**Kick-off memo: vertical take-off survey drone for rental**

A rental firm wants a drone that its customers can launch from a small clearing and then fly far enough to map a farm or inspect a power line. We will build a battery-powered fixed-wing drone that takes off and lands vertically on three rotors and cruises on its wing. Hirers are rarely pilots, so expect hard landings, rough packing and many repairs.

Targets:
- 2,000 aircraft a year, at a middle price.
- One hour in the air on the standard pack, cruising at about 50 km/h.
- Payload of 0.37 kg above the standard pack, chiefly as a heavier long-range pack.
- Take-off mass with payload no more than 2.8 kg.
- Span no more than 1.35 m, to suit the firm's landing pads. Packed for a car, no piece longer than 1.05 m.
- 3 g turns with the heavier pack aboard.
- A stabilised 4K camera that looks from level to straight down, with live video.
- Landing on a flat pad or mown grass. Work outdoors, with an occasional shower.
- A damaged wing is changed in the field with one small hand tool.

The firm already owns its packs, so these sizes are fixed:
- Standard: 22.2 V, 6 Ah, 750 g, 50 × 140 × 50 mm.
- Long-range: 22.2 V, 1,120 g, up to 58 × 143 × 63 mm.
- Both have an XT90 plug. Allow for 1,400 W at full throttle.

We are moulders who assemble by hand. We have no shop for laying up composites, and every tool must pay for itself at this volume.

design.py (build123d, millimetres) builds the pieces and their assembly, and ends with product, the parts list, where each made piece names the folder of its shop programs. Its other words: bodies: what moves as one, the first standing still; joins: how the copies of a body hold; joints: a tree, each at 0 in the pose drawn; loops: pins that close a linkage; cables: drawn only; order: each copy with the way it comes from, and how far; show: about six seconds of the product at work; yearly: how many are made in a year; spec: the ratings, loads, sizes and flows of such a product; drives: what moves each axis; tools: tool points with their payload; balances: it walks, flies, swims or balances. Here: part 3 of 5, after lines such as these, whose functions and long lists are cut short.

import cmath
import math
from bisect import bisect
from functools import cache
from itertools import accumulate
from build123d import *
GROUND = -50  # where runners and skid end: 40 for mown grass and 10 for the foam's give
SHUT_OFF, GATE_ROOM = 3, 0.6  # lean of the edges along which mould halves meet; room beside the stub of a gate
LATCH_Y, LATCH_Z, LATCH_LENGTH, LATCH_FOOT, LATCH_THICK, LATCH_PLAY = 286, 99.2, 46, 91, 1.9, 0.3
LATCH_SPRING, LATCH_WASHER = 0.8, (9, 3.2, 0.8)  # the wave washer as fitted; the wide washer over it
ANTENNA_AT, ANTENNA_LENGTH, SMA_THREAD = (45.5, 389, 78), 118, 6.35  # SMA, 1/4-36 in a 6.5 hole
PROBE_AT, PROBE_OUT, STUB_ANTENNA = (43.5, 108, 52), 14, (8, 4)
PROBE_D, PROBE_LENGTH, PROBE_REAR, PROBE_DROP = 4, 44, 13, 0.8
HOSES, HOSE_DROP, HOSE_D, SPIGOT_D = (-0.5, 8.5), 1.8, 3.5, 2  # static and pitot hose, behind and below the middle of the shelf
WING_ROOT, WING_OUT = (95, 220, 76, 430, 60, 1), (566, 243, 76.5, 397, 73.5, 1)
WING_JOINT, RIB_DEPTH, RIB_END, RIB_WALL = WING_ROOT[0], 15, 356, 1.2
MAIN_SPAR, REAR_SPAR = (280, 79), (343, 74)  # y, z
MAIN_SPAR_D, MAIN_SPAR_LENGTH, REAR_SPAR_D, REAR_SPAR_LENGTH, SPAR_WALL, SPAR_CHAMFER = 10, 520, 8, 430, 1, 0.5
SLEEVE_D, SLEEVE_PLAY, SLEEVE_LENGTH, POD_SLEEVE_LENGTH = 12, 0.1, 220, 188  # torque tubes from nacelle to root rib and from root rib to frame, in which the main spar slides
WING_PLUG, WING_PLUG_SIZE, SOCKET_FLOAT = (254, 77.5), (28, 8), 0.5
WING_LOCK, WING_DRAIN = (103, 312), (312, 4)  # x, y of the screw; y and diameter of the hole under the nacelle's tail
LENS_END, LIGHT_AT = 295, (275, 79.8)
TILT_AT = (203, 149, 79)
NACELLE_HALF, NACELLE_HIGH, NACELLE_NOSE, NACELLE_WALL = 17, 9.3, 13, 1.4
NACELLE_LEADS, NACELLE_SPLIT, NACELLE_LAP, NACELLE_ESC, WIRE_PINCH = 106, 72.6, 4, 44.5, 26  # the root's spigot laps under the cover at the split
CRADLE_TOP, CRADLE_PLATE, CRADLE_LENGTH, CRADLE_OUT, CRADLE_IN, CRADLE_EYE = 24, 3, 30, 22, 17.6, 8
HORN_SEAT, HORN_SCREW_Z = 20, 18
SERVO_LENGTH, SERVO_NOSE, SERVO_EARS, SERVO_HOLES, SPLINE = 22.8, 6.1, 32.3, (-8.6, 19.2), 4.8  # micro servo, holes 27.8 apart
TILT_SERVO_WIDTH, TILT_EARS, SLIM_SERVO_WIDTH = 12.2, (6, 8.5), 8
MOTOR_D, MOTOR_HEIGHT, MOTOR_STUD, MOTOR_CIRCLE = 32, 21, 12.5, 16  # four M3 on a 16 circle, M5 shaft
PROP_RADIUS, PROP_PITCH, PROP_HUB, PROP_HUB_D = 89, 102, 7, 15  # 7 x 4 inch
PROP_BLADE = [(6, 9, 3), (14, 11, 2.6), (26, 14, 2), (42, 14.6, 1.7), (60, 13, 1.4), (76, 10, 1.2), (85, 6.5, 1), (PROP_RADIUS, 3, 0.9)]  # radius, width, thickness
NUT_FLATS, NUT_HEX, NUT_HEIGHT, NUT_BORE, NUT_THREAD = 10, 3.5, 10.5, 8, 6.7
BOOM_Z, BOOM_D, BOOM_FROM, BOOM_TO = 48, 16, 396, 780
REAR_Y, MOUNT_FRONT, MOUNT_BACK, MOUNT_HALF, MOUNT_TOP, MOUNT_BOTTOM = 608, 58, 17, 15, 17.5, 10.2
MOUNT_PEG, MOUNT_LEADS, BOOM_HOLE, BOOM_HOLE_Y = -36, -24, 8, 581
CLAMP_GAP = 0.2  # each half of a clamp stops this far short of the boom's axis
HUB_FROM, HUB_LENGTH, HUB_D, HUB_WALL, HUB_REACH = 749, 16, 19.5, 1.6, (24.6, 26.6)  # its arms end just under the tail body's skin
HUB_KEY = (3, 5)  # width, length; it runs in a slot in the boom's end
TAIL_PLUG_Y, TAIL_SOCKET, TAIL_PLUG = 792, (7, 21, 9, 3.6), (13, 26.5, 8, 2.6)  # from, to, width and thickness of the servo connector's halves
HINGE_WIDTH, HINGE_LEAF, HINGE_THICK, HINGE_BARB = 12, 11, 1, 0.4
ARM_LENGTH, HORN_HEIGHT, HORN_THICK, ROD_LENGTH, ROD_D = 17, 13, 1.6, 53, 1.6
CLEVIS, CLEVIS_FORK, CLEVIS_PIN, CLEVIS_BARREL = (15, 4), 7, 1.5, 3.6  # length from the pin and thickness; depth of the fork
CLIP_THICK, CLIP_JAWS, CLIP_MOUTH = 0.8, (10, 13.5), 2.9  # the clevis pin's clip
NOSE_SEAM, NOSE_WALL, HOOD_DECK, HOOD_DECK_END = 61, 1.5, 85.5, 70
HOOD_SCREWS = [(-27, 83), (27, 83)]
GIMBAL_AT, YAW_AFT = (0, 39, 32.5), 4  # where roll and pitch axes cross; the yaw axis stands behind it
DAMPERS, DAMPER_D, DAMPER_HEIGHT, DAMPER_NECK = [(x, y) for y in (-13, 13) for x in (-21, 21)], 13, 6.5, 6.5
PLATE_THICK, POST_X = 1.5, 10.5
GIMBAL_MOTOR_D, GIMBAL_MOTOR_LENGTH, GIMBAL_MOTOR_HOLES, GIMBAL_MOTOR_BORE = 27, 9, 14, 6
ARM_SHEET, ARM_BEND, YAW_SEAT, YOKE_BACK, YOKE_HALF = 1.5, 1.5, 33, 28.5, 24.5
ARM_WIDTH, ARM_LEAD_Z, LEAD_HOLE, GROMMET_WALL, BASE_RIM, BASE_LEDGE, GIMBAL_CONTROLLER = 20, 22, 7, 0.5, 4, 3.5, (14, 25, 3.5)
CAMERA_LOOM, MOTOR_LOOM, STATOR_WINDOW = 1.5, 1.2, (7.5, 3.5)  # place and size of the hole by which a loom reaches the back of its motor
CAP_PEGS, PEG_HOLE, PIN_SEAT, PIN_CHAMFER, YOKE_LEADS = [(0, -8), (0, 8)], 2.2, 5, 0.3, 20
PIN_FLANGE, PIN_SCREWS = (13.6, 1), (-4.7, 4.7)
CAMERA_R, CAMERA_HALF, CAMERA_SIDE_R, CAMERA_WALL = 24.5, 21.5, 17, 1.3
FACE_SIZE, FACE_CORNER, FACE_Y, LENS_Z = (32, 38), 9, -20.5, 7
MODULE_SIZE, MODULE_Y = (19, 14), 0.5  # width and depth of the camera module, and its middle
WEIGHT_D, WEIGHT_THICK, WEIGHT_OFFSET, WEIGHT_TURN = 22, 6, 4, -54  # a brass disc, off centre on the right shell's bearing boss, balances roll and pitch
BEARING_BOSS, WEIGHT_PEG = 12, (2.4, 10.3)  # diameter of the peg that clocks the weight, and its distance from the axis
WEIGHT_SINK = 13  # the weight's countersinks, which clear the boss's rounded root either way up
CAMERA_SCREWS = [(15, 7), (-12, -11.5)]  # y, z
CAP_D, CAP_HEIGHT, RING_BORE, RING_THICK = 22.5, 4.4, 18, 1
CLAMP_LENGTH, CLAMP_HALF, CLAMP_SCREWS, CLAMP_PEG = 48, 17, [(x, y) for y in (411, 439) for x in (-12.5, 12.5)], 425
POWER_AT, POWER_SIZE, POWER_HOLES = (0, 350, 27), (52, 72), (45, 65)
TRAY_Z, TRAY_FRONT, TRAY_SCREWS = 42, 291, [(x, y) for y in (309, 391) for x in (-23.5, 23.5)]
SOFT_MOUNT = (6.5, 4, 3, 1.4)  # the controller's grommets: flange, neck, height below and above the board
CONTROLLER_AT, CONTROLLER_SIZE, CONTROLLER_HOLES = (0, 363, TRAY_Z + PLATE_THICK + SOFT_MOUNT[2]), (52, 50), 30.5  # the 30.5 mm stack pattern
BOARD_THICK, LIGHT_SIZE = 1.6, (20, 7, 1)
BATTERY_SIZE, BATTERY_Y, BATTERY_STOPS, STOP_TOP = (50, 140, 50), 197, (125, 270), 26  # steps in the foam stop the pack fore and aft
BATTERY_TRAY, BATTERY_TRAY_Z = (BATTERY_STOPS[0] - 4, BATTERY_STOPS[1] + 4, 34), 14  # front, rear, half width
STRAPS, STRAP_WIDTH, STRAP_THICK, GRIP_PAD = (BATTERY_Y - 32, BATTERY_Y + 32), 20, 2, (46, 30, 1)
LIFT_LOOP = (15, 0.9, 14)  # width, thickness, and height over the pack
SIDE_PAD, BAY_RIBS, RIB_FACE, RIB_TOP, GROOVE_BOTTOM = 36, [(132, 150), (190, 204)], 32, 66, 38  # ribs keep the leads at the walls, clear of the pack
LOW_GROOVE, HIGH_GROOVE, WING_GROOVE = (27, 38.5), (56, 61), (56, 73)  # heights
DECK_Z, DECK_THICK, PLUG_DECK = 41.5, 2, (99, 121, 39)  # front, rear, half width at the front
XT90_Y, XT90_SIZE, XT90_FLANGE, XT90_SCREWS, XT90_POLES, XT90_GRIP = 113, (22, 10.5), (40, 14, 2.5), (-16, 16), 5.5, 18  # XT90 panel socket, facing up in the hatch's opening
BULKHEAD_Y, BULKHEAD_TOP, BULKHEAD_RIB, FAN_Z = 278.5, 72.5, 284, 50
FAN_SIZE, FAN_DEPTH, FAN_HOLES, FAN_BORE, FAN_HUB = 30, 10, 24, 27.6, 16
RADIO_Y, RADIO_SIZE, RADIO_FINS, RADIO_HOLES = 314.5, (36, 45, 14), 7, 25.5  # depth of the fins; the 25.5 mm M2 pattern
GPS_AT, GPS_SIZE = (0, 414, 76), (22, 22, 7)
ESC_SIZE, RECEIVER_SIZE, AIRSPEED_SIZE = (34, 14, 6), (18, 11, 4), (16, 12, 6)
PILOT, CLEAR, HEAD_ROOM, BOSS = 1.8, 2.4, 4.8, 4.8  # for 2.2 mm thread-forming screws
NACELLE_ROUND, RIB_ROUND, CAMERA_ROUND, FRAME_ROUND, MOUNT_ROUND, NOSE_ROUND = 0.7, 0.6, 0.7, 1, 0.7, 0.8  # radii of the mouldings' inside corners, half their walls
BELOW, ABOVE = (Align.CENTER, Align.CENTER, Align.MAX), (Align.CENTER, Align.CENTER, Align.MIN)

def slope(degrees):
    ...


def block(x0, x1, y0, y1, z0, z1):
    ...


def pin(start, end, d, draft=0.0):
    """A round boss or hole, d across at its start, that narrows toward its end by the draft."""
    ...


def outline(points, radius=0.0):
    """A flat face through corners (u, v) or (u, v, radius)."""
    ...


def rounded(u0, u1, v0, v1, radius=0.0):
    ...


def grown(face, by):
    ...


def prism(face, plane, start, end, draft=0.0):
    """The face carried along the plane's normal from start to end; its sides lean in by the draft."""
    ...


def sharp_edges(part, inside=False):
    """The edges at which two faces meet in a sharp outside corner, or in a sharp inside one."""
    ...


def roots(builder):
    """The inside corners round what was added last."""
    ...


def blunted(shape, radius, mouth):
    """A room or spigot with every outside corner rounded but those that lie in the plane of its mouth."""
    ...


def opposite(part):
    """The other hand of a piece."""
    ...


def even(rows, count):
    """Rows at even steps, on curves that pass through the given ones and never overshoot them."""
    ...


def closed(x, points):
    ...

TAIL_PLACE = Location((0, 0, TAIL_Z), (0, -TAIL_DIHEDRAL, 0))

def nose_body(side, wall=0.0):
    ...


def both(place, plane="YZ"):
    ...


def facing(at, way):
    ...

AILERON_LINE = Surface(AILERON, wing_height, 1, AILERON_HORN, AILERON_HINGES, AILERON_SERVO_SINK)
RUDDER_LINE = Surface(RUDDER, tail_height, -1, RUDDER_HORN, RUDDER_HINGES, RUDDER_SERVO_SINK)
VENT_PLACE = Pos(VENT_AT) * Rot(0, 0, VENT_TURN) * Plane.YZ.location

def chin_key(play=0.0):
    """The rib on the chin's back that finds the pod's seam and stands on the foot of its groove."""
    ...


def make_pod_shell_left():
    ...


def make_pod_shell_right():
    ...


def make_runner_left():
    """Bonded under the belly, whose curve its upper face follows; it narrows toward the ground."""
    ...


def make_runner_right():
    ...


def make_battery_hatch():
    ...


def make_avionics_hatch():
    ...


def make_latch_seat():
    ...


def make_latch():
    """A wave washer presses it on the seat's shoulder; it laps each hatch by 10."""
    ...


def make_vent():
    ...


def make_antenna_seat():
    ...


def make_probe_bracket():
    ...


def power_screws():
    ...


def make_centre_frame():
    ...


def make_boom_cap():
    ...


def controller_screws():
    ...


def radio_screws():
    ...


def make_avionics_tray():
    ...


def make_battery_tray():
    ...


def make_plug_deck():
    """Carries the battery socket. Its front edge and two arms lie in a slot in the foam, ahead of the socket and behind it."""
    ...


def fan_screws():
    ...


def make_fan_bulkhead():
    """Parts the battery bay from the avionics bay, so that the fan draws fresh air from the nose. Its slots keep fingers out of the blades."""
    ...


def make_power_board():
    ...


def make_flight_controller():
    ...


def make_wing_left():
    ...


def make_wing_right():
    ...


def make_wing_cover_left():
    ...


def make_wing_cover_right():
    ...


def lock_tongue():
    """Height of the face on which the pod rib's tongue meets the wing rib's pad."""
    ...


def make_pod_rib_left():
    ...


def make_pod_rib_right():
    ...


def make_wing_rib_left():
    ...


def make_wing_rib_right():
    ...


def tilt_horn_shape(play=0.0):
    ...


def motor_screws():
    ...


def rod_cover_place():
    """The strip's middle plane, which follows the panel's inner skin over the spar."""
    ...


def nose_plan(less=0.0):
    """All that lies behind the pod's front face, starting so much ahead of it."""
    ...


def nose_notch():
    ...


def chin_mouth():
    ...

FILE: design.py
def make_nose_chin():
    with BuildPart() as chin:
        add(nose_body(-1) - nose_plan())
        add(nose_body(-1, NOSE_WALL) - nose_plan(NOSE_WALL), mode=Mode.SUBTRACT)
        add([chin_mouth(), nose_notch()], mode=Mode.SUBTRACT)
        fillet(sharp_edges(chin.solid(), inside=True), NOSE_ROUND)
        add(chin_key())
        add([pin((x, y, 0), (x, y, NOSE_SEAM), 8.5, 0.55) & nose_body(-1, NOSE_WALL / 2) for x, y in HOOD_SCREWS])
        fillet(roots(chin), NOSE_ROUND)
        for x, y in HOOD_SCREWS:
            add([pin((x, y, 0), (x, y, NOSE_SEAM - 3), HEAD_ROOM + 1.1, 0.55), pin((x, y, 50), (x, y, 70), CLEAR), pin((x, y, NOSE_SEAM - 1), (x, y, 70), BOSS + 0.2)], mode=Mode.SUBTRACT)
    return chin.part


def make_damper_plate():
    (x0, y0), (x1, y1) = DAMPERS[0], DAMPERS[-1]
    with BuildPart() as plate:
        with BuildSketch():
            RectangleRounded(x1 - x0 + DAMPER_D, y1 - y0 + DAMPER_D, DAMPER_D / 2)
            with Locations((0, y0 - 17), (0, y1 + 17)):
                Circle(18, mode=Mode.SUBTRACT)
            with Locations(*DAMPERS):
                Circle(DAMPER_NECK / 2, mode=Mode.SUBTRACT)
            with Locations((-POST_X, 0), (POST_X, 0)):
                Circle(CLEAR / 2, mode=Mode.SUBTRACT)
        extrude(amount=PLATE_THICK)
    return plate.part


BASE_FLOOR = YAW_SEAT + GIMBAL_MOTOR_LENGTH
BASE_POSTS = HOOD_DECK + DAMPER_HEIGHT - GIMBAL_AT[2] - BASE_FLOOR
ROLL_SEAT = YOKE_BACK + ARM_SHEET + GIMBAL_MOTOR_LENGTH
PITCH_SEAT = YOKE_HALF - GIMBAL_MOTOR_LENGTH
GIMBAL_HOLES = [(0, -GIMBAL_MOTOR_HOLES / 2), (0, GIMBAL_MOTOR_HOLES / 2)]


def make_gimbal_base():
    with BuildPart() as base:
        add(pin((0, 0, BASE_RIM), (0, 0, 0), 32, 1))
        add(pin((0, 0, BASE_RIM), (0, 0, ARM_SHEET), 29.6, 1), mode=Mode.SUBTRACT)
        add([pin((x, 0, 1), (x, 0, BASE_POSTS), 5.2, 0.6) for x in (-POST_X, POST_X)])
        add([block(-3, 3, y * 10, y * 15, 1, BASE_LEDGE) for y in (-1, 1)])  # ledges for the gimbal's controller
        add(prism(rounded(-2.5, 2.5, -GIMBAL_MOTOR_D / 2 - 2.1, -GIMBAL_MOTOR_D / 2 - 0.4), Plane.XY, 0.5, -GIMBAL_MOTOR_LENGTH - ARM_SHEET, 0.6))  # stops the arm before its leads wind up
        add([pin((x, 0, BASE_POSTS), (x, 0, BASE_POSTS - 7), PILOT + 0.05, 0.5) for x in (-POST_X, POST_X)], mode=Mode.SUBTRACT)
        with Locations(*GIMBAL_HOLES):
            Cylinder(1.1, 6, mode=Mode.SUBTRACT)
        Cylinder(GIMBAL_MOTOR_BORE / 2, 6, mode=Mode.SUBTRACT)
        with PolarLocations(STATOR_WINDOW[0], 1, 45):
            Cylinder(STATOR_WINDOW[1] / 2, 6, mode=Mode.SUBTRACT)
    return base.part


def motor_face(turn=0):
    """Holes for a gimbal motor: two M2 screws and the hollow shaft's leads."""
    with BuildSketch() as holes:
        Circle(LEAD_HOLE / 2)
        with PolarLocations(GIMBAL_MOTOR_HOLES / 2, 2, turn):
            Circle(1.1)
    return holes.sketch


def bend_section(points):
    """Sheet of the arm's thickness along a line that follows its middle."""
    with BuildSketch() as sheet:
        with BuildLine():
            FilletPolyline(*points, radius=ARM_BEND + ARM_SHEET / 2)
            offset(amount=ARM_SHEET / 2, side=Side.BOTH, kind=Kind.ARC)
        make_face()
    return sheet.sketch.face()


def make_yaw_arm():
    mid = ARM_SHEET / 2
    with BuildPart() as arm:
        add(prism(bend_section([(YAW_AFT, YAW_SEAT - mid), (ROLL_SEAT + mid, YAW_SEAT - mid), (ROLL_SEAT + mid, 0)]), Plane.YZ, -ARM_WIDTH / 2, ARM_WIDTH / 2))
        add([pin((0, YAW_AFT, YAW_SEAT - ARM_SHEET), (0, YAW_AFT, YAW_SEAT), ARM_WIDTH), pin((0, ROLL_SEAT, 0), (0, ROLL_SEAT + ARM_SHEET, 0), ARM_WIDTH)])
        extrude(Pos(0, YAW_AFT, YAW_SEAT) * motor_face(), amount=-ARM_SHEET, mode=Mode.SUBTRACT)
        extrude(Plane.XZ.offset(-ROLL_SEAT) * motor_face(), amount=-ARM_SHEET, mode=Mode.SUBTRACT)
        add(pin((0, ROLL_SEAT, ARM_LEAD_Z), (0, ROLL_SEAT + ARM_SHEET, ARM_LEAD_Z), LEAD_HOLE), mode=Mode.SUBTRACT)
    return arm.part


def make_roll_yoke():
    x, y = YOKE_HALF + ARM_SHEET / 2, YOKE_BACK + ARM_SHEET / 2
    with BuildPart() as yoke:
        add(prism(bend_section([(-x, 0), (-x, y), (x, y), (x, 0)]), Plane.XY, -ARM_WIDTH / 2, ARM_WIDTH / 2))
        add([pin((way * YOKE_HALF, 0, 0), (way * (YOKE_HALF + ARM_SHEET), 0, 0), CAP_D) for way in (1, -1)])
        extrude(Plane.XZ.offset(-YOKE_BACK) * motor_face(90), amount=-ARM_SHEET, mode=Mode.SUBTRACT)
        extrude(Plane.YZ.offset(YOKE_HALF) * motor_face(45), amount=ARM_SHEET, mode=Mode.SUBTRACT)
        add([pin((-30, 0, 0), (-20, 0, 0), PIN_SEAT), pin((20, YOKE_LEADS, 0), (30, YOKE_LEADS, 0), LEAD_HOLE)], mode=Mode.SUBTRACT)
        add(pin((20, STATOR_WINDOW[0], 0), (30, STATOR_WINDOW[0], 0), STATOR_WINDOW[1]), mode=Mode.SUBTRACT)
        add([pin((-30, *peg), (30, *peg), PEG_HOLE) for peg in CAP_PEGS], mode=Mode.SUBTRACT)
        add([pin((-30, y, 0), (-20, y, 0), 2) for y in PIN_SCREWS], mode=Mode.SUBTRACT)  # M2
    return yoke.part


def cap_notch():
    return prism(outline([(-2.4, -1), (2.4, -1), (2, 2.3), (-2, 2.3)]), Plane.XZ, -50, -5)


def make_yoke_cap():
    shoulder = CAP_HEIGHT - RING_THICK
    with BuildPart() as cap:
        with BuildSketch(Plane.XZ):
            Polygon((CAP_D / 2, 0), (CAP_D / 2 - 0.05, shoulder), (RING_BORE / 2 - 0.03, shoulder), (RING_BORE / 2 - 0.03, CAP_HEIGHT), (0, CAP_HEIGHT), (0, CAP_HEIGHT - 1),
                    (7, CAP_HEIGHT - 1), (8, shoulder - 1), (CAP_D / 2 - 1.2, shoulder - 1), (CAP_D / 2 - 1.15, 0), align=None)
        revolve(axis=Axis.Z)
        add([pin((v, u, shoulder), (v, u, -1.2), 2) for u, v in CAP_PEGS])
        add(cap_notch(), mode=Mode.SUBTRACT)
    return cap.part


def make_cap_ring():
    with BuildPart() as ring:
        Cylinder(CAP_D / 2, RING_THICK, align=ABOVE)
        Cylinder(RING_BORE / 2, 10, mode=Mode.SUBTRACT)
    return ring.part


PIN_STEPS = [PIN_FLANGE, (PIN_SEAT - 0.03, ARM_SHEET + YOKE_HALF - CAMERA_HALF - 0.5), (3.97, 4.5)]  # diameter, length: flange, pilot, and a journal that lets the bearing find its place; both slide in by hand

def make_pitch_pin():
    with BuildPart() as stub:
        z = -PIN_STEPS[0][1]
        for d, length in PIN_STEPS:
            add(pin((0, 0, z), (0, 0, z := z + length), d))
        chamfer([max(level, key=lambda e: e.radius) for level in stub.edges().filter_by(GeomType.CIRCLE).group_by(Axis.Z)[-2:]], PIN_CHAMFER)
        with Locations(*[(x, 0) for x in PIN_SCREWS]):
            Cylinder(1.1, 2 * PIN_FLANGE[1], mode=Mode.SUBTRACT)
    return stub.part


def camera_body(wall=0.0):
    """Half of the camera's ball and snout or, with a wall, the room in it."""
    r, half, side, (wide, high) = CAMERA_R - wall, CAMERA_HALF - wall, CAMERA_SIDE_R - wall * 0.6, (FACE_SIZE[0] / 2 - wall, FACE_SIZE[1] / 2 - wall)
    with BuildPart() as body:
        with BuildSketch():
            with BuildLine():
                TangentArc((0, r), (half, side), tangent=(1, -slope(1.5)))
                Polyline((half, side), (half, 0), (0, 0), (0, r))
            make_face()
        revolve(axis=Axis.X)
        snout = prism(outline([(0, -high), (wide, -high + 0.3, FACE_CORNER - wall), (wide, high - 0.3, FACE_CORNER - wall), (0, high)]), Plane.XZ, 0, 30)
        add(snout)
        add(prism(outline([(0, FACE_Y + wall), (30, FACE_Y + wall + 30 * slope(0.55)), (30, 30), (0, 30)]), Plane.XY, -30, 30), mode=Mode.INTERSECT)
    return body.part


def lens_hole():
    return pin((0, FACE_Y - 40, LENS_Z), (0, FACE_Y + 3, LENS_Z), 10.1)


def camera_shell(way):
    """The half that takes the pitch motor (1) or the pitch bearing (-1); both are drawn toward +x."""
    inner = CAMERA_HALF - CAMERA_WALL + 0.3
    with BuildPart() as room:
        add(camera_body(CAMERA_WALL))
        if way < 0:  # towers round the screws' heads, and the bearing's boss
            add([*(pin((inner, y, z), (-1, y, z), 7.7, 0.6) for y, z in CAMERA_SCREWS), pin((inner, 0, 0), (CAMERA_HALF - 5.2, 0, 0), BEARING_BOSS, 1)], mode=Mode.SUBTRACT)
    with BuildPart() as shell:
        add(camera_body())
        add(blunted(room.part, CAMERA_ROUND, Plane.YZ), mode=Mode.SUBTRACT)
        clip = camera_body(CAMERA_WALL / 2).fuse(block(-2, 1, -17.8, 17.8, -17.8, 17.8))
        if way > 0:
            add([pin((inner, y, z), (-1, y, z), BOSS + 0.45, 0.6) & clip for y, z in CAMERA_SCREWS])
        add(prism(rounded(MODULE_Y - 5, MODULE_Y + 5, LENS_Z + 6.2, LENS_Z + 7.6), Plane.YZ, inner, MODULE_SIZE[0] / 2, 0.6) & clip)  # holds the camera module
        add(lens_hole(), mode=Mode.SUBTRACT)
        if way > 0:
            add(pin((inner, 0, 0), (PITCH_SEAT - ARM_SHEET, 0, 0), GIMBAL_MOTOR_D + 4, 1))
            add(pin((CAMERA_HALF, 0, 0), (PITCH_SEAT, 0, 0), GIMBAL_MOTOR_D + 1.3, 1), mode=Mode.SUBTRACT)
            extrude(Plane.YZ.offset(PITCH_SEAT) * motor_face(90), amount=-ARM_SHEET, mode=Mode.SUBTRACT)
            add([pin((-1, y, z), (8, y, z), PILOT + 0.08, 0.5) for y, z in CAMERA_SCREWS], mode=Mode.SUBTRACT)
        else:
            (peg, reach), turn = WEIGHT_PEG, math.radians(WEIGHT_TURN)
            y, z = reach * math.cos(turn), reach * math.sin(turn)
            add(pin((inner, y, z), (inner - 3, y, z), peg))
            add([pin((CAMERA_HALF, 0, 0), (CAMERA_HALF - 4, 0, 0), 9.16, 0.55), pin((10, 0, 0), (30, 0, 0), 7.6)], mode=Mode.SUBTRACT)
            for y, z in CAMERA_SCREWS:
                add([pin((23, y, z), (3, y, z), HEAD_ROOM + 0.3, 0.6), pin((4, y, z), (0, y, z), CLEAR), pin((1, y, z), (-1, y, z), BOSS + 0.2)], mode=Mode.SUBTRACT)
    return shell.part


def make_camera_shell_left():
    return camera_shell(1)


def make_camera_shell_right():
    return opposite(camera_shell(-1))


def make_balance_weight():
    """Its origin is the pitch axis; its heavy side points along x."""
    peg, reach = WEIGHT_PEG
    with BuildPart() as weight:
        with BuildSketch():
            with Locations((WEIGHT_OFFSET, 0)):
                Circle(WEIGHT_D / 2)
            Circle(BEARING_BOSS / 2 + 0.05, mode=Mode.SUBTRACT)
            with Locations((reach, 0)):
                Circle(peg / 2 + 0.1, mode=Mode.SUBTRACT)
        extrude(amount=WEIGHT_THICK)
        add([pin((0, 0, z), (0, 0, WEIGHT_THICK / 2), WEIGHT_SINK, 45) for z in (0, WEIGHT_THICK)], mode=Mode.SUBTRACT)
    return weight.part


def make_camera_face():
    wide, high = FACE_SIZE
    with BuildPart() as face:
        with BuildSketch():
            RectangleRounded(wide - 3.6, high - 3.6, FACE_CORNER - 1.8)
            with Locations((0, LENS_Z)):
                Circle(4, mode=Mode.SUBTRACT)
        extrude(amount=1)
    return face.part


def make_camera_bezel():
    wide, high = FACE_SIZE
    with BuildPart() as bezel:
        with BuildSketch():
            RectangleRounded(wide, high, FACE_CORNER)
            RectangleRounded(wide - 6, high - 6, FACE_CORNER - 3, mode=Mode.SUBTRACT)
        extrude(amount=2.1)
        chamfer(bezel.faces().sort_by(Axis.Z)[-1].outer_wire().edges(), 0.8)
        with BuildSketch():
            RectangleRounded(wide - 3.4, high - 3.4, FACE_CORNER - 1.7)
            with Locations((0, high / 2 - 1.8)):
                Rectangle(4, 2 * GATE_ROOM)
        extrude(amount=1.1, mode=Mode.SUBTRACT)
    return bezel.part


# ================================================================ bought parts
def screw(d, length, head, high, crown, tip):
    """A round-headed screw; its head bears on z = 0."""
    with BuildPart() as part:
        with BuildSketch(Plane.XZ):
            Polygon((0, -length), (tip[0] / 2, -length), (d / 2, tip[1] - length), (d / 2, 0), (head / 2, 0), (head / 2, high * 0.4), (crown / 2, high), (0, high), align=None)
        revolve(axis=Axis.Z)
        with BuildSketch(Plane.XY.offset(high)):
            RegularPolygon(d / 3, 6, major_radius=False)
        extrude(amount=-high * 0.6, mode=Mode.SUBTRACT)
    return part.part


def tapping_screw(d, length):
    return screw(d, length, 1.9 * d, 0.83 * d, 1.25 * d, (0.2 * d, 0.8 * d))


def button_screw(length):
    return screw(3, length, 5.7, 1.65, 2.6, (2.3, 0.36))


def tube(outer, inner, length, lead_in=0.0):
    with BuildPart() as part:
        Cylinder(outer / 2, length, align=ABOVE)
        if lead_in:
            chamfer(part.edges().filter_by(GeomType.CIRCLE), lead_in)
        if inner:
            Cylinder(inner / 2, 3 * length, mode=Mode.SUBTRACT)
    return part.part


def hexagon(flats, bore, high):
    with BuildPart() as part:
        with BuildSketch():
            RegularPolygon(flats / 2, 6, major_radius=False)
            Circle(bore / 2, mode=Mode.SUBTRACT)
        extrude(amount=high)
    return part.part


def module(size, corner=1.0):
    """A cased or sleeved unit that stands on z = 0."""
    with BuildPart() as part:
        Box(*size, align=ABOVE)
        fillet(part.edges().filter_by(Axis.Z), corner)
    return part.part


def make_lock_nut():
    with BuildPart() as nut:
        add(hexagon(5.5, 3, 2.4))
        add(pin((0, 0, 2.4), (0, 0, 4), 5.2, 14))
        Cylinder(1.5, 10, mode=Mode.SUBTRACT)
    return nut.part


def make_insert():
    with BuildPart() as insert:
        Cylinder(2, 4, align=BELOW)
        Cylinder(1.5, 10, mode=Mode.SUBTRACT)
    return insert.part


def make_boom():
    with BuildPart() as boom:
        add(pin((0, BOOM_FROM, 0), (0, BOOM_TO, 0), BOOM_D))
        add(pin((0, BOOM_FROM, 0), (0, BOOM_TO, 0), BOOM_D - 2), mode=Mode.SUBTRACT)
        add([pin((0, y, 0), (0, y, way * 10), 3.1) for y, way in ((CLAMP_PEG, 1), (REAR_Y + MOUNT_PEG, -1))], mode=Mode.SUBTRACT)
        add(block(-HUB_KEY[0] / 2 - 0.05, HUB_KEY[0] / 2 + 0.05, HUB_FROM + HUB_LENGTH - HUB_KEY[1], BOOM_TO, -10, 0), mode=Mode.SUBTRACT)
        add(pin((0, BOOM_HOLE_Y, 0), (0, BOOM_HOLE_Y, 10), BOOM_HOLE), mode=Mode.SUBTRACT)
    return boom.part


MOTOR_FOOT, MOTOR_STATOR, MOTOR_BELL = 3.5, 26, (6, 18.5)


def make_motor_base():
    with BuildPart() as base:
        with BuildSketch():
            Circle(MOTOR_CIRCLE / 2 + 4)
            with PolarLocations(MOTOR_CIRCLE / 2 + 5.5, 4):
                Circle(4, mode=Mode.SUBTRACT)
            with Locations(*motor_screws()):
                Circle(1.5, mode=Mode.SUBTRACT)
        extrude(amount=MOTOR_FOOT)
        Cylinder(5.2, MOTOR_BELL[1] - 2.2, align=ABOVE)  # bearing tube
        Cylinder(2.55, 50, mode=Mode.SUBTRACT)
    return base.part


def make_motor_stator():
    with BuildPart() as stator:
        with Locations((0, 0, sum(MOTOR_BELL) / 2 - 1.2)):
            Cylinder(MOTOR_STATOR / 2, 6.5)  # laminations
            Cylinder(MOTOR_STATOR / 2 - 1, 10.5)  # coils
            Cylinder(5.2, 20, mode=Mode.SUBTRACT)
            with PolarLocations(MOTOR_STATOR * 0.42, 12):
                Box(8, 1, 20, mode=Mode.SUBTRACT)
    return stator.part


def make_motor_bell():
    low, high = MOTOR_BELL
    with BuildPart() as bell:
        with BuildSketch(Plane.XZ):
            Polygon((0, 0.5), (2.5, 0.5), (2.5, high - 1.5), (MOTOR_STATOR / 2 + 0.25, high - 1.5), (MOTOR_STATOR / 2 + 0.25, low), (MOTOR_D / 2 - 0.4, low), (MOTOR_D / 2, low + 0.4),
                    (MOTOR_D / 2, high - 0.8), (MOTOR_D / 2 - 0.8, high), (5.5, high + 0.6), (5.5, MOTOR_HEIGHT), (2.5, MOTOR_HEIGHT),
                    (2.5, MOTOR_HEIGHT + MOTOR_STUD), (0, MOTOR_HEIGHT + MOTOR_STUD), align=None)
        revolve(axis=Axis.Z)
        with BuildSketch(Plane.XY.offset(high - 2)):
            with PolarLocations(9.6, 6):
                RectangleRounded(6, 6, 1.5)
        extrude(amount=4, mode=Mode.SUBTRACT)
    return bell.part


def blade_slope(radius):
    return PROP_PITCH / (2 * math.pi * max(radius, 26)) * min(1, (radius + 4) / 26)


@cache
def make_propeller_ccw():
    """Turns anticlockwise, seen from the nut."""
    def blade_section(radius, width, thick):
        shares = [((k / 6) ** 2, 1 if k < 0 else -1) for k in range(-6, 7)]
        half = lambda s: (thick - 0.6) * 1.3 * s ** 0.5 * (1 - s) + 0.44 * s ** 0.25
        return closed(radius, [(y := width * (0.5 - s), PROP_HUB / 2 + y * blade_slope(radius) + 0.14 * width * s * (1 - s) + up * half(s)) for s, up in shares])
    blade = Solid.make_loft([blade_section(*row[:3]) for row in even([(*r, 0, 0) for r in PROP_BLADE], 12)])
    with BuildPart() as prop:
        with BuildSketch(Plane.XZ):
            Polygon((0, 0), (PROP_HUB_D / 2 - 0.06, 0), (PROP_HUB_D / 2, PROP_HUB / 2), (PROP_HUB_D / 2 - 0.06, PROP_HUB), (0, PROP_HUB), align=None)
        revolve(axis=Axis.Z)
        add([blade, blade.rotate(Axis.Z, 180)])
        add(pin((0, 0, 0), (0, 0, PROP_HUB), 5.05), mode=Mode.SUBTRACT)
        with PolarLocations(5, 4, 45):  # cored from below
            Cylinder(1.2, 2 * PROP_HUB - 4, mode=Mode.SUBTRACT)
    return prop.part


def make_propeller_cw():
    return opposite(make_propeller_ccw())


NUT_CONE = [(NUT_FLATS / 2 - 0.1, NUT_HEX), (3.4, 7.4), (0.8, NUT_HEIGHT)]  # radius, height


def make_propeller_nut():
    with BuildPart() as nut:
        with BuildSketch():
            RegularPolygon(NUT_FLATS / 2, 6, major_radius=False)
        extrude(amount=NUT_HEX)
        with BuildSketch(Plane.XZ):
            with BuildLine():
                ThreePointArc(*NUT_CONE)
                Polyline(NUT_CONE[-1], (0, NUT_HEIGHT), (0, NUT_HEX), NUT_CONE[0])
            make_face()
        revolve(axis=Axis.Z)
        add([pin((0, 0, 0), (0, 0, NUT_THREAD), 5), pin((0, 0, 0), (0, 0, NUT_BORE), 4.2)], mode=Mode.SUBTRACT)  # M5
    return nut.part


def servo_case(width, floor, ears, top, collar):
    """The output turns about z; the case's long end points to -x. floor, ears, top and collar are heights."""
    mid = SERVO_NOSE - SERVO_LENGTH / 2
    with BuildPart() as case:
        with BuildSketch(Plane.XY.offset(floor)):
            with Locations((mid, 0)):
                RectangleRounded(SERVO_LENGTH, width, 0.8)
        extrude(amount=top - floor)
        with BuildSketch(Plane.XY.offset(ears[0])):
            with Locations((mid, 0)):
                RectangleRounded(SERVO_EARS, width, 1)
            with Locations(*[(-x, 0) for x in SERVO_HOLES]):
                Circle(1.15, mode=Mode.SUBTRACT)
        extrude(amount=ears[1] - ears[0])
        add(pin((0, 0, top), (0, 0, collar), width - 0.6))
        add(pin((0, 0, collar - 2), (0, 0, collar), SPLINE + 0.08), mode=Mode.SUBTRACT)
    return case.part


def make_tilt_servo_case():
    return servo_case(TILT_SERVO_WIDTH, -9.9, TILT_EARS, 12.8, NACELLE_HALF - 0.2)


def make_tilt_servo_output():
    with BuildPart() as output:
        add(pin((0, 0, NACELLE_HALF - 2.1), (0, 0, HORN_SEAT), SPLINE))
        add(pin((0, 0, HORN_SEAT - 4), (0, 0, HORN_SEAT), 2), mode=Mode.SUBTRACT)  # M2
    return output.part


def make_tilt_horn():
    with BuildPart() as horn:
        add(prism(tilt_horn_shape(), Plane.YZ, HORN_SEAT, HORN_SEAT + 1.5))
        add(pin((NACELLE_HALF + 0.3, 0, 0), (HORN_SEAT, 0, 0), 6.8))
        add([pin((0, 0, 0), (HORN_SEAT, 0, 0), SPLINE), pin((0, 0, 0), (30, 0, 0), 2.2), pin((0, 0, HORN_SCREW_Z), (30, 0, HORN_SCREW_Z), CLEAR)], mode=Mode.SUBTRACT)
        add([pin((0, 0, z), (30, 0, z), 1.6) for z in (8, 12.5)], mode=Mode.SUBTRACT)
    return horn.part


def make_slim_servo_case():
    return servo_case(SLIM_SERVO_WIDTH, -25.5, (-12, -10.5), -5.5, -3)


def make_slim_servo_arm():
    with BuildPart() as arm:
        with BuildSketch(Plane.XY.offset(-HORN_THICK / 2)):
            Circle(3.4)
            Polygon((0, -3), (ARM_LENGTH, -2), (ARM_LENGTH, 2), (0, 3), align=None)
            with Locations((ARM_LENGTH, 0)):
                Circle(2)
            with Locations(*[(ARM_LENGTH - k, 0) for k in (0, 3, 6)]):
                Circle(CLEVIS_PIN / 2 + 0.05, mode=Mode.SUBTRACT)
        extrude(amount=HORN_THICK)
        add([pin((0, 0, -2.8), (0, 0, 0), 6.8), pin((0, 0, -4.9), (0, 0, 0), SPLINE), pin((0, 0, 0), (0, 0, 1.8), 3.6)])
    return arm.part


def make_clevis():
    """Its pin lies on x, its rod along y."""
    (length, thick), gap = CLEVIS, HORN_THICK / 2 + 0.1
    with BuildPart() as clevis:
        with BuildSketch(Plane.YZ):
            with Locations((CLEVIS_FORK / 2, 0)):
                SlotCenterToCenter(CLEVIS_FORK, thick)
            Circle(CLEVIS_PIN / 2 + 0.02, mode=Mode.SUBTRACT)
        extrude(amount=thick / 2, both=True)
        add(pin((0, CLEVIS_FORK, 0), (0, length, 0), CLEVIS_BARREL))
        add([block(-gap, gap, -thick, CLEVIS_FORK, -thick, thick), pin((0, CLEVIS_FORK - 1, 0), (0, length, 0), ROD_D)], mode=Mode.SUBTRACT)
    return clevis.part


def make_clevis_pin():
    """A spring pin: its head is a leaf that lies on the clevis and ends in jaws, which snap round the barrel."""
    cheek, (front, rear), jaw = CLEVIS[1] / 2, CLIP_JAWS, CLEVIS_BARREL / 2 + CLIP_THICK
    with BuildPart() as clip:
        with BuildSketch(Plane.XZ.offset(-front)):
            Circle(jaw)
            Circle(CLEVIS_BARREL / 2 - 0.04, mode=Mode.SUBTRACT)
            add(outline([(0, CLIP_MOUTH / 2), (-1.4, CLIP_MOUTH / 2), (-jaw, jaw), (-jaw, -jaw), (-1.4, -CLIP_MOUTH / 2), (0, -CLIP_MOUTH / 2)]), mode=Mode.SUBTRACT)
        extrude(amount=rear - front, dir=AFT)
        add(prism(outline([(-1.6, -1.4, 1), (rear, -1.4), (rear, 1.4), (-1.6, 1.4, 1)]), Plane.YZ, cheek, cheek + CLIP_THICK))
        add([pin((cheek, 0, 0), (-cheek - 0.5, 0, 0), CLEVIS_PIN), pin((-cheek - 0.5, 0, 0), (-cheek - 1, 0, 0), CLEVIS_PIN, 30)])
    return clip.part


def hinge_leaf(way):
    """A pinned nylon hinge about x: the fixed leaf (-1) has the outer knuckles and the pin. Barbs bite the foam on both faces, and the glue keys through three holes."""
    half = HINGE_WIDTH / 2
    with BuildPart() as leaf:
        add(block(-half, half, way * 1.5, way * HINGE_LEAF, -HINGE_THICK / 2, HINGE_THICK / 2))
        for y in (4.5, HINGE_LEAF - 2.5):
            barb = [(y, HINGE_THICK / 2 + HINGE_BARB), (y + 1.5, HINGE_THICK / 2 - 0.1)]
            add(prism(outline([(way * u, v) for u, v in (*barb, *((u, -v) for u, v in barb[::-1]))]), Plane.YZ, 1 - half, half - 1))
        with Locations(*[(x, way * 7.2) for x in (-3.5, 0, 3.5)]):
            Cylinder(1, 4, mode=Mode.SUBTRACT)
        for a, b in [(-2.9, 2.9)] if way > 0 else [(-half, -3), (3, half)]:
            add([pin((a, 0, 0), (b, 0, 0), 2.4), block(a, b, 0, way * 2, -HINGE_THICK / 2, HINGE_THICK / 2)])
        add(pin((-half, 0, 0), (half, 0, 0), 1.05 if way > 0 else 1), mode=Mode.SUBTRACT if way > 0 else Mode.ADD)
    return leaf.part


def make_gimbal_stator():
    with BuildPart() as stator:
        Cylinder(GIMBAL_MOTOR_D / 2, 2.8, align=ABOVE)
        with Locations(*GIMBAL_HOLES):
            Cylinder(1, 6, mode=Mode.SUBTRACT)
        add(pin((0, 0, 2.8), (0, 0, GIMBAL_MOTOR_LENGTH - 3), GIMBAL_MOTOR_D - 4.6))
        Cylinder(GIMBAL_MOTOR_BORE / 2 + 1.03, 20, mode=Mode.SUBTRACT)
    return stator.part


def make_gimbal_rotor():
    with BuildPart() as rotor:
        add(pin((0, 0, 3), (0, 0, GIMBAL_MOTOR_LENGTH), GIMBAL_MOTOR_D))
        add(pin((0, 0, 3), (0, 0, GIMBAL_MOTOR_LENGTH - 2.8), GIMBAL_MOTOR_D - 4.2), mode=Mode.SUBTRACT)
        add(pin((0, 0, 0.3), (0, 0, GIMBAL_MOTOR_LENGTH - 1), GIMBAL_MOTOR_BORE + 2))
        add([pin((x, y, 5), (x, y, 10), 2) for x, y in GIMBAL_HOLES], mode=Mode.SUBTRACT)
        Cylinder(GIMBAL_MOTOR_BORE / 2, 20, mode=Mode.SUBTRACT)
    return rotor.part


def make_grommet(hole, length, wall):
    with BuildPart() as grommet:
        Cylinder(hole / 2 + 0.1, length, align=BELOW)
        Cylinder(hole / 2 + wall + 0.2, wall, align=ABOVE)
        Cylinder(hole / 2 - wall, 10, mode=Mode.SUBTRACT)
    return grommet.part


def make_camera_module():
    half, deep = (size / 2 for size in MODULE_SIZE)
    with BuildPart() as camera:
        add(block(-half, half, MODULE_Y - deep, MODULE_Y + deep, LENS_Z - half, LENS_Z + half))
        add(pin((0, MODULE_Y, LENS_Z), (0, FACE_Y + 0.3, LENS_Z), 10))
        add(pin((0, FACE_Y, LENS_Z), (0, FACE_Y + 1, LENS_Z), 7), mode=Mode.SUBTRACT)
    return camera.part


def make_damper():
    neck, ball = DAMPER_NECK / 2, DAMPER_D / 2
    side = [(neck + 1.3, -PLATE_THICK - 1.2), (neck + 1.3, -PLATE_THICK), (neck, -PLATE_THICK), (neck, 0), (ball, 0), (ball, 1), (ball - 2, 2), (ball - 1.2, DAMPER_HEIGHT / 2)]
    with BuildPart() as damper:
        with BuildSketch(Plane.XZ):
            Polygon((1.8, side[0][1]), *side, *[(r, DAMPER_HEIGHT - z) for r, z in side[-2::-1]], (1.8, DAMPER_HEIGHT - side[0][1]), align=None)
        revolve(axis=Axis.Z)
    return damper.part


def make_antenna():
    with BuildPart() as antenna:
        with BuildSketch(Plane.XZ):
            Polygon((SMA_THREAD / 2, 0), (4.4, 0), (4.4, 12), (4, 13), (4, 46), (3.2, 56), (3.1, ANTENNA_LENGTH - 2), (1.6, ANTENNA_LENGTH), (0, ANTENNA_LENGTH),
                    (0, 6.5), (SMA_THREAD / 2, 6.5), align=None)
        revolve(axis=Axis.Z)
    return antenna.part


def make_sma_socket():
    with BuildPart() as socket:
        with BuildSketch(Plane.XY.offset(-3.5)):
            RegularPolygon(4, 6, major_radius=False)
        extrude(amount=2)
        add([pin((0, 0, -2), (0, 0, 8), SMA_THREAD), pin((0, 0, -7), (0, 0, -3), 4)])
    return socket.part


def make_stub_antenna():
    with BuildPart() as antenna:
        Cylinder(5, 26, align=ABOVE)
        fillet(antenna.edges().sort_by(Axis.Z)[-1], 3.5)
        Cylinder(2, 3, align=BELOW)
    return antenna.part


def spigot(root, tip):
    """A barbed hose spigot, without its bore."""
    way = (Vector(tip) - Vector(root)).normalized()
    return [pin(root, tip, SPIGOT_D), pin(Vector(tip) - way * 2.5, Vector(tip) - way * 0.5, SPIGOT_D + 0.4, 6)]


def make_airspeed_probe():
    """A pitot-static tube along y: the nose's bore leads to the rear spigot, the four side holes through a jacket to the front one."""
    nose, (static, pitot), z = PROBE_REAR - PROBE_LENGTH, HOSES, PROBE_DROP - HOSE_DROP
    holes = nose + 4 * PROBE_D
    with BuildPart() as probe:
        add(pin((0, nose, 0), (0, PROBE_REAR, 0), PROBE_D))
        chamfer(probe.edges().sort_by(Axis.Y)[0], 1)
        add([shape for y in HOSES for shape in spigot((0, y, z + 0.1), (-7.5, y, z + 0.1))])
        add(pin((0, holes - 1, 0), (0, static + 1, 0), 3) - pin((0, nose, 0), (0, pitot, 0), 1.8), mode=Mode.SUBTRACT)
        add([pin((0, nose, 0), (0, pitot, 0), 1), pin((0, pitot - 1, 0), (0, pitot + 1, 0), 3)], mode=Mode.SUBTRACT)
        add([pin((-0.9, y, z + 0.1), (-8, y, z + 0.1), 1) for y in HOSES], mode=Mode.SUBTRACT)
        add([pin((0.8 * i, holes, 0.8 * k), (2 * i, holes, 2 * k), 0.6) for i in (-1, 1) for k in (-1, 1)], mode=Mode.SUBTRACT)
    return probe.part


def make_airspeed_sensor():
    """Stands on the wall at x = 0, with its two ports in the wall's holes."""
    long, high, thick = AIRSPEED_SIZE
    with BuildPart() as sensor:
        add(prism(rounded(sum(HOSES) / 2 - long / 2, sum(HOSES) / 2 + long / 2, -high / 2, high / 2, 1), Plane.YZ, 0, -thick))
        add([shape for y in HOSES for shape in spigot((0, y, 0), (5.5, y, 0))])
        add([pin((-2, y, 0), (6, y, 0), 1) for y in HOSES], mode=Mode.SUBTRACT)
    return sensor.part


PLUG_PINS = [(-9.8, 0, 3.5), (9.8, 0, 3.5), (-4, -1.6, 1), (0, -1.6, 1), (4, -1.6, 1), (-2, 1.6, 1), (2, 1.6, 1)]  # two power and five signal contacts
SOCKET_BACK = RIB_DEPTH + 3


def make_wing_plug():
    """Bonded in the wing's rib; it meets the socket at x = 0."""
    (wide, high), seat = WING_PLUG_SIZE, RIB_DEPTH - RIB_WALL
    with BuildPart() as plug:
        add(prism(rounded(-wide / 2, wide / 2, -high / 2, high / 2, 1), Plane.YZ, 0.2, RIB_DEPTH))
        add(block(seat, seat - 1.5, -wide / 2 - 1.5, wide / 2 + 1.5, -high / 2 - 1, high / 2 + 1))
        for y, z, d in PLUG_PINS:
            add([pin((1, y, z), (-6, y, z), d), pin((-6, y, z), (-6 - d / 3, y, z), d, 40)])
    return plug.part


def make_wing_socket():
    """Floats in the pod rib's window between its flanges and two barbs, so that the spars alone carry the wing."""
    (wide, high), seat = WING_PLUG_SIZE, RIB_WALL - RIB_DEPTH
    with BuildPart() as socket:
        add(prism(rounded(-wide / 2, wide / 2, -high / 2, high / 2), Plane.YZ, -0.2, -SOCKET_BACK))
        add(block(seat, seat + 1.5, -wide / 2 + 2.5, wide / 2 - 2.5, -high / 2 - 1.2, high / 2 + 1.2))
        for way in (1, -1):
            barb = [(-RIB_DEPTH - 0.05, wide / 2 - 0.4), (-RIB_DEPTH - 0.05, wide / 2 + SOCKET_FLOAT + 0.7), (-SOCKET_BACK, wide / 2), (-SOCKET_BACK, wide / 2 - 0.4)]
            add(prism(outline([(x, way * y) for x, y in barb]), Plane.XY, -high / 2, high / 2))
            add(block(-4, -SOCKET_BACK - 1, way * (wide / 2 - 0.8), way * (wide / 2 - 1.7), -high, high), mode=Mode.SUBTRACT)
        for y, z, d in PLUG_PINS:
            add([pin((0, y, z), (-8, y, z), d + 0.06), pin((0, y, z), (-1, y, z), d + 1.6, 40)], mode=Mode.SUBTRACT)
    return socket.part


def xt90_shape(less=0.0):
    x, y = (size / 2 for size in XT90_SIZE)
    return grown(outline([(-x, 2.5 - y), (2.5 - x, -y), (x, -y, 1.5), (x, y, 1.5), (2.5 - x, y), (-x, y - 2.5)]), -less)


def make_battery_socket():
    """Its flange stands on z = 0."""
    wide, long, thick = XT90_FLANGE
    with BuildPart() as socket:
        with BuildSketch():
            RectangleRounded(wide, long, 3)
            with Locations(*[(x, 0) for x in XT90_SCREWS]):
                Circle(1.6, mode=Mode.SUBTRACT)
        extrude(amount=thick)
        add([prism(xt90_shape(), Plane.XY, 0, -10.5), *(pin((x, 0, -10), (x, 0, -16), 5.5) for x in (-XT90_POLES, XT90_POLES))])
        add(prism(xt90_shape(0.9), Plane.XY, thick, -8), mode=Mode.SUBTRACT)
    return socket.part


def make_battery_plug():
    with BuildPart() as plug:
        add([prism(xt90_shape(), Plane.XY, 0, XT90_GRIP), prism(xt90_shape(0.95), Plane.XY, 0, -10)])
        with Locations(*[(x * XT90_SIZE[0] / 2, 0, z) for x in (-1, 1) for z in (5, 8, 11, 14)]):
            Box(1, XT90_SIZE[1], 1.2, mode=Mode.SUBTRACT)  # finger grooves
    return plug.part


def tail_connector(half):
    """The socket on the lead from the pod, or the servo's plug; x runs along the panel."""
    box = lambda start, end, wide, thick: block(start, end, -wide / 2, wide / 2, -thick / 2, thick / 2)
    with BuildPart() as connector:
        add(box(*half))
        if half == TAIL_SOCKET:
            add(box(*TAIL_PLUG[:3], TAIL_PLUG[3] - 0.08), mode=Mode.SUBTRACT)  # the grip of its sprung contacts
    return connector.part


def make_battery():
    with BuildPart() as pack:
        Box(*BATTERY_SIZE, align=ABOVE)
        fillet(pack.edges().filter_by(Axis.Y), 3)
    return pack.part


def webbing(inside, width, thick):
    with BuildPart() as strap:
        add(prism(grown(inside, thick), Plane.XZ, -width / 2, width / 2))
        add(prism(inside, Plane.XZ, -width, width), mode=Mode.SUBTRACT)
    return strap.part


def make_strap():
    half, high, low = BATTERY_SIZE[0] / 2, BATTERY_SIZE[2], -PLATE_THICK - GRIP_PAD[2]
    return webbing(outline([(-half, low, 0.6), (half, low, 0.6), (half, high, 3), (-half, high, 3)]), STRAP_WIDTH, STRAP_THICK)


def make_lift_loop():
    half, high, (width, thick, rise) = BATTERY_SIZE[0] / 2, BATTERY_SIZE[2], LIFT_LOOP
    side = [(half, 0, 3), (half, high, 4), (half - rise, high + rise, 10)]
    return webbing(outline([*side, *((-x, z, r) for x, z, r in side[::-1])]), width, thick)


def make_radio():
    wide, long, high = RADIO_SIZE
    with BuildPart() as radio:
        Box(*RADIO_SIZE, align=ABOVE)
        with Locations((0, 0, high)):
            with GridLocations(3.8, 0, 9, 1):
                Box(2.6, long, 2 * RADIO_FINS, mode=Mode.SUBTRACT)  # fins along the fan's stream
        with GridLocations(RADIO_HOLES, RADIO_HOLES, 2, 2):
            Cylinder(1, 4, align=ABOVE, mode=Mode.SUBTRACT)  # M2
    return radio.part


def make_soft_mount():
    flange, neck, below, above = SOFT_MOUNT
    with BuildPart() as grommet:
        with BuildSketch(Plane.XZ):
            top = below + BOARD_THICK
            Polygon((1.5, 0), (flange / 2, 0), (flange / 2, below), (neck / 2, below), (neck / 2, top), (flange / 2, top), (flange / 2, top + above), (1.5, top + above), align=None)
        revolve(axis=Axis.Z)
    return grommet.part


def make_fan_frame():
    """Air leaves by the struts' side, z = 0."""
    with BuildPart() as frame:
        with BuildSketch():
            RectangleRounded(FAN_SIZE, FAN_SIZE, 2.5)
            Circle(FAN_BORE / 2, mode=Mode.SUBTRACT)
            with Locations(*fan_screws()):
                Circle(1.6, mode=Mode.SUBTRACT)
        extrude(amount=FAN_DEPTH)
        with BuildSketch():
            Circle(FAN_HUB / 2)
            with PolarLocations((FAN_BORE + FAN_HUB) / 4, 3, -90):
                Rectangle((FAN_BORE - FAN_HUB) / 2 + 1, 3.4)
        extrude(amount=1.8)
        Cylinder(1.5, 7, align=ABOVE)  # bearing
    return frame.part


def make_fan_rotor():
    low, high = 2.2, FAN_DEPTH - 0.5
    with BuildPart() as rotor:
        with Locations((0, 0, (low + high) / 2)):
            with PolarLocations(10, 7):
                Box(7, 8, 0.8, rotation=(40, 0, 0))
            Cylinder(FAN_HUB / 2, high - low)
            Cylinder(FAN_BORE / 2 - 0.5, high - low, mode=Mode.INTERSECT)
        Cylinder(1.53, 7.1, align=ABOVE, mode=Mode.SUBTRACT)
    return rotor.part


# ================================================================ where things stand
UP, DOWN, OUT, IN, AFT, AHEAD = (0, 0, 1), (0, 0, -1), (1, 0, 0), (-1, 0, 0), (0, 1, 0), (0, -1, 0)
STAND = Pos(0, 0, -GROUND)  # sets the aircraft, whose heights count from the belly, on its runners and skid
TILT, REAR, GIMBAL = Pos(TILT_AT), Pos(0, REAR_Y, BOOM_Z), Pos(GIMBAL_AT)
MOTORS = [*both(TILT * Pos(0, 0, CRADLE_TOP)), REAR * Pos(0, 0, MOUNT_TOP)]
TILT_SERVO = TILT * Plane((0, 0, 0), AHEAD, OUT).location
PIVOT = lambda out: TILT * facing((-NACELLE_HALF - out, 0, 0), IN)
LINKAGES = [(Location(), AILERON_LINE), (TAIL_PLACE, RUDDER_LINE)]  # the right aileron's linkage mirrors the left one's
SERVOS = [p for at, line in LINKAGES for p in both(at * line.servo, "XZ")]
SERVO_ARMS = [p for at, line in LINKAGES for p in both(at * line.arm, "XZ")]
HORNS = [p for at, line in LINKAGES for p in both(at * line.horn)]
HORN_PLATES = [p for at, line in LINKAGES for p in both(at * line.plate)]
PUSHRODS = [p * Rot(0, turn, 0) for at, line in LINKAGES for p, turn in zip(both(at * line.rod), (0, 180))]
FIXED_LEAVES, MOVING_LEAVES = ([both(at * leaf)[side] for at, line in LINKAGES for side in (0, 1) for leaf in line.leaves(way)] for way in (-1, 1))
YAW_MOTOR = GIMBAL * Plane((0, YAW_AFT, BASE_FLOOR), OUT, DOWN).location
ROLL_MOTOR = GIMBAL * Plane((0, ROLL_SEAT, 0), UP, AHEAD).location
PITCH_MOTOR = GIMBAL * Plane((YOKE_HALF, 0, 0), UP, IN).location
GIMBAL_STATORS = [YAW_MOTOR, ROLL_MOTOR, PITCH_MOTOR * Rot(0, 0, -45)]
GIMBAL_ROTORS = [YAW_MOTOR * Rot(0, 0, 90), ROLL_MOTOR * Rot(0, 0, 90), PITCH_MOTOR * Rot(0, 0, 90)]
GROMMETS = [((0, YAW_AFT, YAW_SEAT - ARM_SHEET), DOWN), ((0, ROLL_SEAT, ARM_LEAD_Z), AHEAD), ((0, ROLL_SEAT + ARM_SHEET, 0), AFT),
            ((0, YOKE_BACK, 0), AHEAD), ((YOKE_HALF + ARM_SHEET, YOKE_LEADS, 0), OUT), ((YOKE_HALF + ARM_SHEET, 0, 0), OUT)]
CAPS = both(GIMBAL * Plane((YOKE_HALF + ARM_SHEET, 0, 0), DOWN, OUT).location)
FACE = GIMBAL * Plane((0, FACE_Y, 0), OUT, AHEAD).location
LIGHT = Plane((WING_OUT[0] - 0.5, *LIGHT_AT), AFT, OUT).location
PROBE = Pos(PROBE_AT)
BATTERY = Pos(0, BATTERY_Y, BATTERY_TRAY_Z + PLATE_THICK + GRIP_PAD[2])
XT90 = Pos(0, XT90_Y, DECK_Z + DECK_THICK)
FAN = Plane((0, BULKHEAD_Y + FAN_DEPTH, FAN_Z), OUT, AHEAD).location
RADIO = Pos(0, RADIO_Y, TRAY_Z + PLATE_THICK)
FRONT_ESC = TILT * Plane((NACELLE_HALF - NACELLE_WALL, NACELLE_ESC, 0), AFT, IN).location
REAR_ESC = Plane((0, TRAY_FRONT + 1 + ESC_SIZE[0] / 2, TRAY_Z), AFT, DOWN).location  # under the tray, in the fan's stream
RECEIVER = Plane((GROOVE_BOTTOM, sum(BAY_RIBS[0]) / 2, sum(LOW_GROOVE) / 2), AFT, IN).location
AIRSPEED = Pos(SIDE_PAD, PROBE_AT[1], PROBE_AT[2] - HOSE_DROP)
HOSE_LENGTH = 18
ROD_COVERS = [p * Rot(turn, 0, 0) for p, turn in zip(both(TAIL_PLACE * rod_cover_place(), "XZ"), (0, 180))]
GIMBAL_BASE = GIMBAL * Pos(0, YAW_AFT, BASE_FLOOR)
WEIGHT = GIMBAL * Rot(WEIGHT_TURN, 0, 0) * Plane((CAMERA_WALL - CAMERA_HALF, 0, 0), AFT, OUT).location
PITCH_PIN = GIMBAL * Plane((-YOKE_HALF - ARM_SHEET, 0, 0), AFT, OUT).location
ON_PLATE = HOOD_DECK + DAMPER_HEIGHT

if __name__ == "__main__":
    short_screw, servo_screw, long_screw, clamp_screw = tapping_screw(2.2, 6.5), tapping_screw(2.2, 8), tapping_screw(2.2, 9.5), tapping_screw(2.9, 9.5)
    m2_screw, m3_short, m3_long = screw(2, 4, 4, 1.6, 2.4, (1.5, 0.24)), button_screw(6), button_screw(10)
    copies = lambda part, places: [STAND * place * part for place in places]
    assembly = Compound(children=[
        STAND * make_pod_shell_left(),  # Pod shell left-1
        STAND * make_pod_shell_right(),  # Pod shell right-1
        STAND * make_runner_left(),  # Runner left-1
        STAND * make_runner_right(),  # Runner right-1
        STAND * make_battery_hatch(),  # Battery hatch-1
        STAND * make_avionics_hatch(),  # Avionics hatch-1
        STAND * Pos(0, LATCH_Y, LATCH_FOOT) * make_latch_seat(),  # Latch seat-1
        STAND * Pos(0, LATCH_Y, LATCH_Z) * make_latch(),  # Hatch latch-1
        STAND * Pos(0, LATCH_Y, LATCH_Z + LATCH_THICK) * tube(LATCH_WASHER[0], 5.3, LATCH_SPRING + 0.2),  # Latch wave washer-1
        STAND * Pos(0, LATCH_Y, LATCH_Z + LATCH_THICK + LATCH_SPRING) * tube(*LATCH_WASHER),  # Latch washer-1
        STAND * Pos(0, LATCH_Y, LATCH_Z + LATCH_THICK + LATCH_SPRING + LATCH_WASHER[2]) * clamp_screw,  # Latch screw-1
        *copies(make_vent(), both(VENT_PLACE, "XZ")),  # Vent
        STAND * make_centre_frame(),  # Centre frame-1
        STAND * Pos(0, CLAMP_PEG, BOOM_Z) * make_boom_cap(),  # Boom cap-1
        *copies(clamp_screw, [Pos(x, y, BOOM_Z + CLAMP_GAP + 2.2) for x, y in CLAMP_SCREWS]),  # Boom cap screw
        STAND * Pos(POWER_AT) * make_power_board(),  # Power board-1
        *copies(short_screw, [Pos(x, y, POWER_AT[2] + BOARD_THICK) for x, y in power_screws()]),  # Power board screw
        STAND * Pos(0, 0, TRAY_Z) * make_avionics_tray(),  # Avionics tray-1
        *copies(short_screw, [Pos(x, y, TRAY_Z + PLATE_THICK) for x, y in TRAY_SCREWS]),  # Tray screw
        *copies(make_soft_mount(), [Pos(x, y, TRAY_Z + PLATE_THICK) for x, y in controller_screws()]),  # Controller spacer
        STAND * Pos(CONTROLLER_AT) * make_flight_controller(),  # Flight controller-1
        *copies(button_screw(12), [Pos(x, y, CONTROLLER_AT[2] + BOARD_THICK + SOFT_MOUNT[3]) for x, y in controller_screws()]),  # Controller screw
        *copies(make_lock_nut(), [facing((x, y, TRAY_Z), DOWN) for x, y in controller_screws()]),  # Controller nut
        *copies(module(ESC_SIZE), [*both(FRONT_ESC), REAR_ESC]),  # Speed controller
        STAND * Pos(0, 0, BATTERY_TRAY_Z) * make_battery_tray(),  # Battery tray-1
        *copies(module(GRIP_PAD, 4), [Pos(0, y, BATTERY_TRAY_Z + PLATE_THICK) for y in STRAPS]),  # Grip pad
        STAND * BATTERY * make_battery(),  # Battery-1
        STAND * BATTERY * make_lift_loop(),  # Lifting loop-1
        *copies(make_strap(), [BATTERY * Pos(0, y - BATTERY_Y, 0) for y in STRAPS]),  # Battery strap
        STAND * Pos(0, 0, DECK_Z) * make_plug_deck(),  # Plug deck-1
        STAND * XT90 * make_battery_socket(),  # Battery socket-1
        *copies(m3_long, [XT90 * Pos(x, 0, XT90_FLANGE[2]) for x in XT90_SCREWS]),  # Socket screw
        *copies(make_lock_nut(), [facing((x, XT90_Y, DECK_Z), DOWN) for x in XT90_SCREWS]),  # Socket nut
        STAND * XT90 * Pos(0, 0, XT90_FLANGE[2]) * make_battery_plug(),  # Battery plug-1
        STAND * Plane.XZ.offset(-BULKHEAD_Y).location * make_fan_bulkhead(),  # Fan bulkhead-1
        STAND * FAN * make_fan_frame(),  # Fan frame-1
        STAND * FAN * make_fan_rotor(),  # Fan rotor-1
        *copies(button_screw(16), [FAN * Pos(x, y, FAN_DEPTH + PLATE_THICK) for x, y in fan_screws()]),  # Fan screw
        *copies(make_lock_nut(), [FAN * facing((x, y, 0), DOWN) for x, y in fan_screws()]),  # Fan nut
        STAND * RADIO * make_radio(),  # Video radio-1
        *copies(m2_screw, [facing((x, y, TRAY_Z), DOWN) for x, y in radio_screws()]),  # Radio screw, thread lock
        STAND * Pos(GPS_AT) * module(GPS_SIZE),  # Satellite receiver-1
        STAND * RECEIVER * module(RECEIVER_SIZE),  # Control receiver-1
        STAND * AIRSPEED * make_airspeed_sensor(),  # Airspeed sensor-1
        *copies(make_antenna_seat(), both(Pos(ANTENNA_AT), "XZ")),  # Antenna seat
        *copies(make_sma_socket(), both(Pos(ANTENNA_AT))),  # Antenna socket
        *copies(hexagon(8, SMA_THREAD, 1.8), both(Pos(ANTENNA_AT))),  # Antenna nut
        *copies(make_antenna(), both(Pos(ANTENNA_AT) * Pos(0, 0, 1.8))),  # Antenna
        STAND * PROBE * make_probe_bracket(),  # Probe bracket-1
        STAND * PROBE * Pos(*STUB_ANTENNA, 2.4) * make_stub_antenna(),  # Receiver antenna-1
        STAND * PROBE * Pos(PROBE_OUT, 0, -PROBE_DROP) * make_airspeed_probe(),  # Airspeed probe-1
        *copies(tube(HOSE_D, SPIGOT_D, HOSE_LENGTH), [AIRSPEED * facing((0.8, y, 0), OUT) for y in HOSES]),  # Air hose
        STAND * make_pod_rib_left(),  # Pod rib left-1
        STAND * make_pod_rib_right(),  # Pod rib right-1
        *copies(make_insert(), both(Pos(*WING_LOCK, lock_tongue()) * Rot(180, 0, 0))),  # Lock insert
        *copies(make_wing_socket(), both(Pos(WING_JOINT, *WING_PLUG), "XZ")),  # Wing socket
        STAND * facing((-POD_SLEEVE_LENGTH / 2, *MAIN_SPAR), OUT) * tube(SLEEVE_D, MAIN_SPAR_D + SLEEVE_PLAY, POD_SLEEVE_LENGTH, 0.3),  # Pod sleeve-1
        STAND * facing((-MAIN_SPAR_LENGTH / 2, *MAIN_SPAR), OUT) * tube(MAIN_SPAR_D, MAIN_SPAR_D - 2 * SPAR_WALL, MAIN_SPAR_LENGTH, SPAR_CHAMFER),  # Main spar-1
        STAND * facing((-REAR_SPAR_LENGTH / 2, *REAR_SPAR), OUT) * tube(REAR_SPAR_D, REAR_SPAR_D - 2 * SPAR_WALL, REAR_SPAR_LENGTH, SPAR_CHAMFER),  # Rear spar-1
        STAND * make_wing_left(),  # Wing left-1
        STAND * make_wing_right(),  # Wing right-1
        STAND * make_wing_cover_left(),  # Wing cover left-1
        STAND * make_wing_cover_right(),  # Wing cover right-1
        STAND * make_wing_rib_left(),  # Wing rib left-1
        STAND * make_wing_rib_right(),  # Wing rib right-1
        *copies(make_wing_plug(), both(Pos(WING_JOINT, *WING_PLUG), "XZ")),  # Wing plug
        *copies(m3_short, both(facing((*WING_LOCK, lock_tongue() - 2.2), DOWN))),  # Wing lock screw, nylon patch
        *copies(tube(SLEEVE_D, MAIN_SPAR_D + SLEEVE_PLAY, SLEEVE_LENGTH, 0.3), both(facing((WING_JOINT + 0.5, *MAIN_SPAR), OUT))),  # Spar sleeve
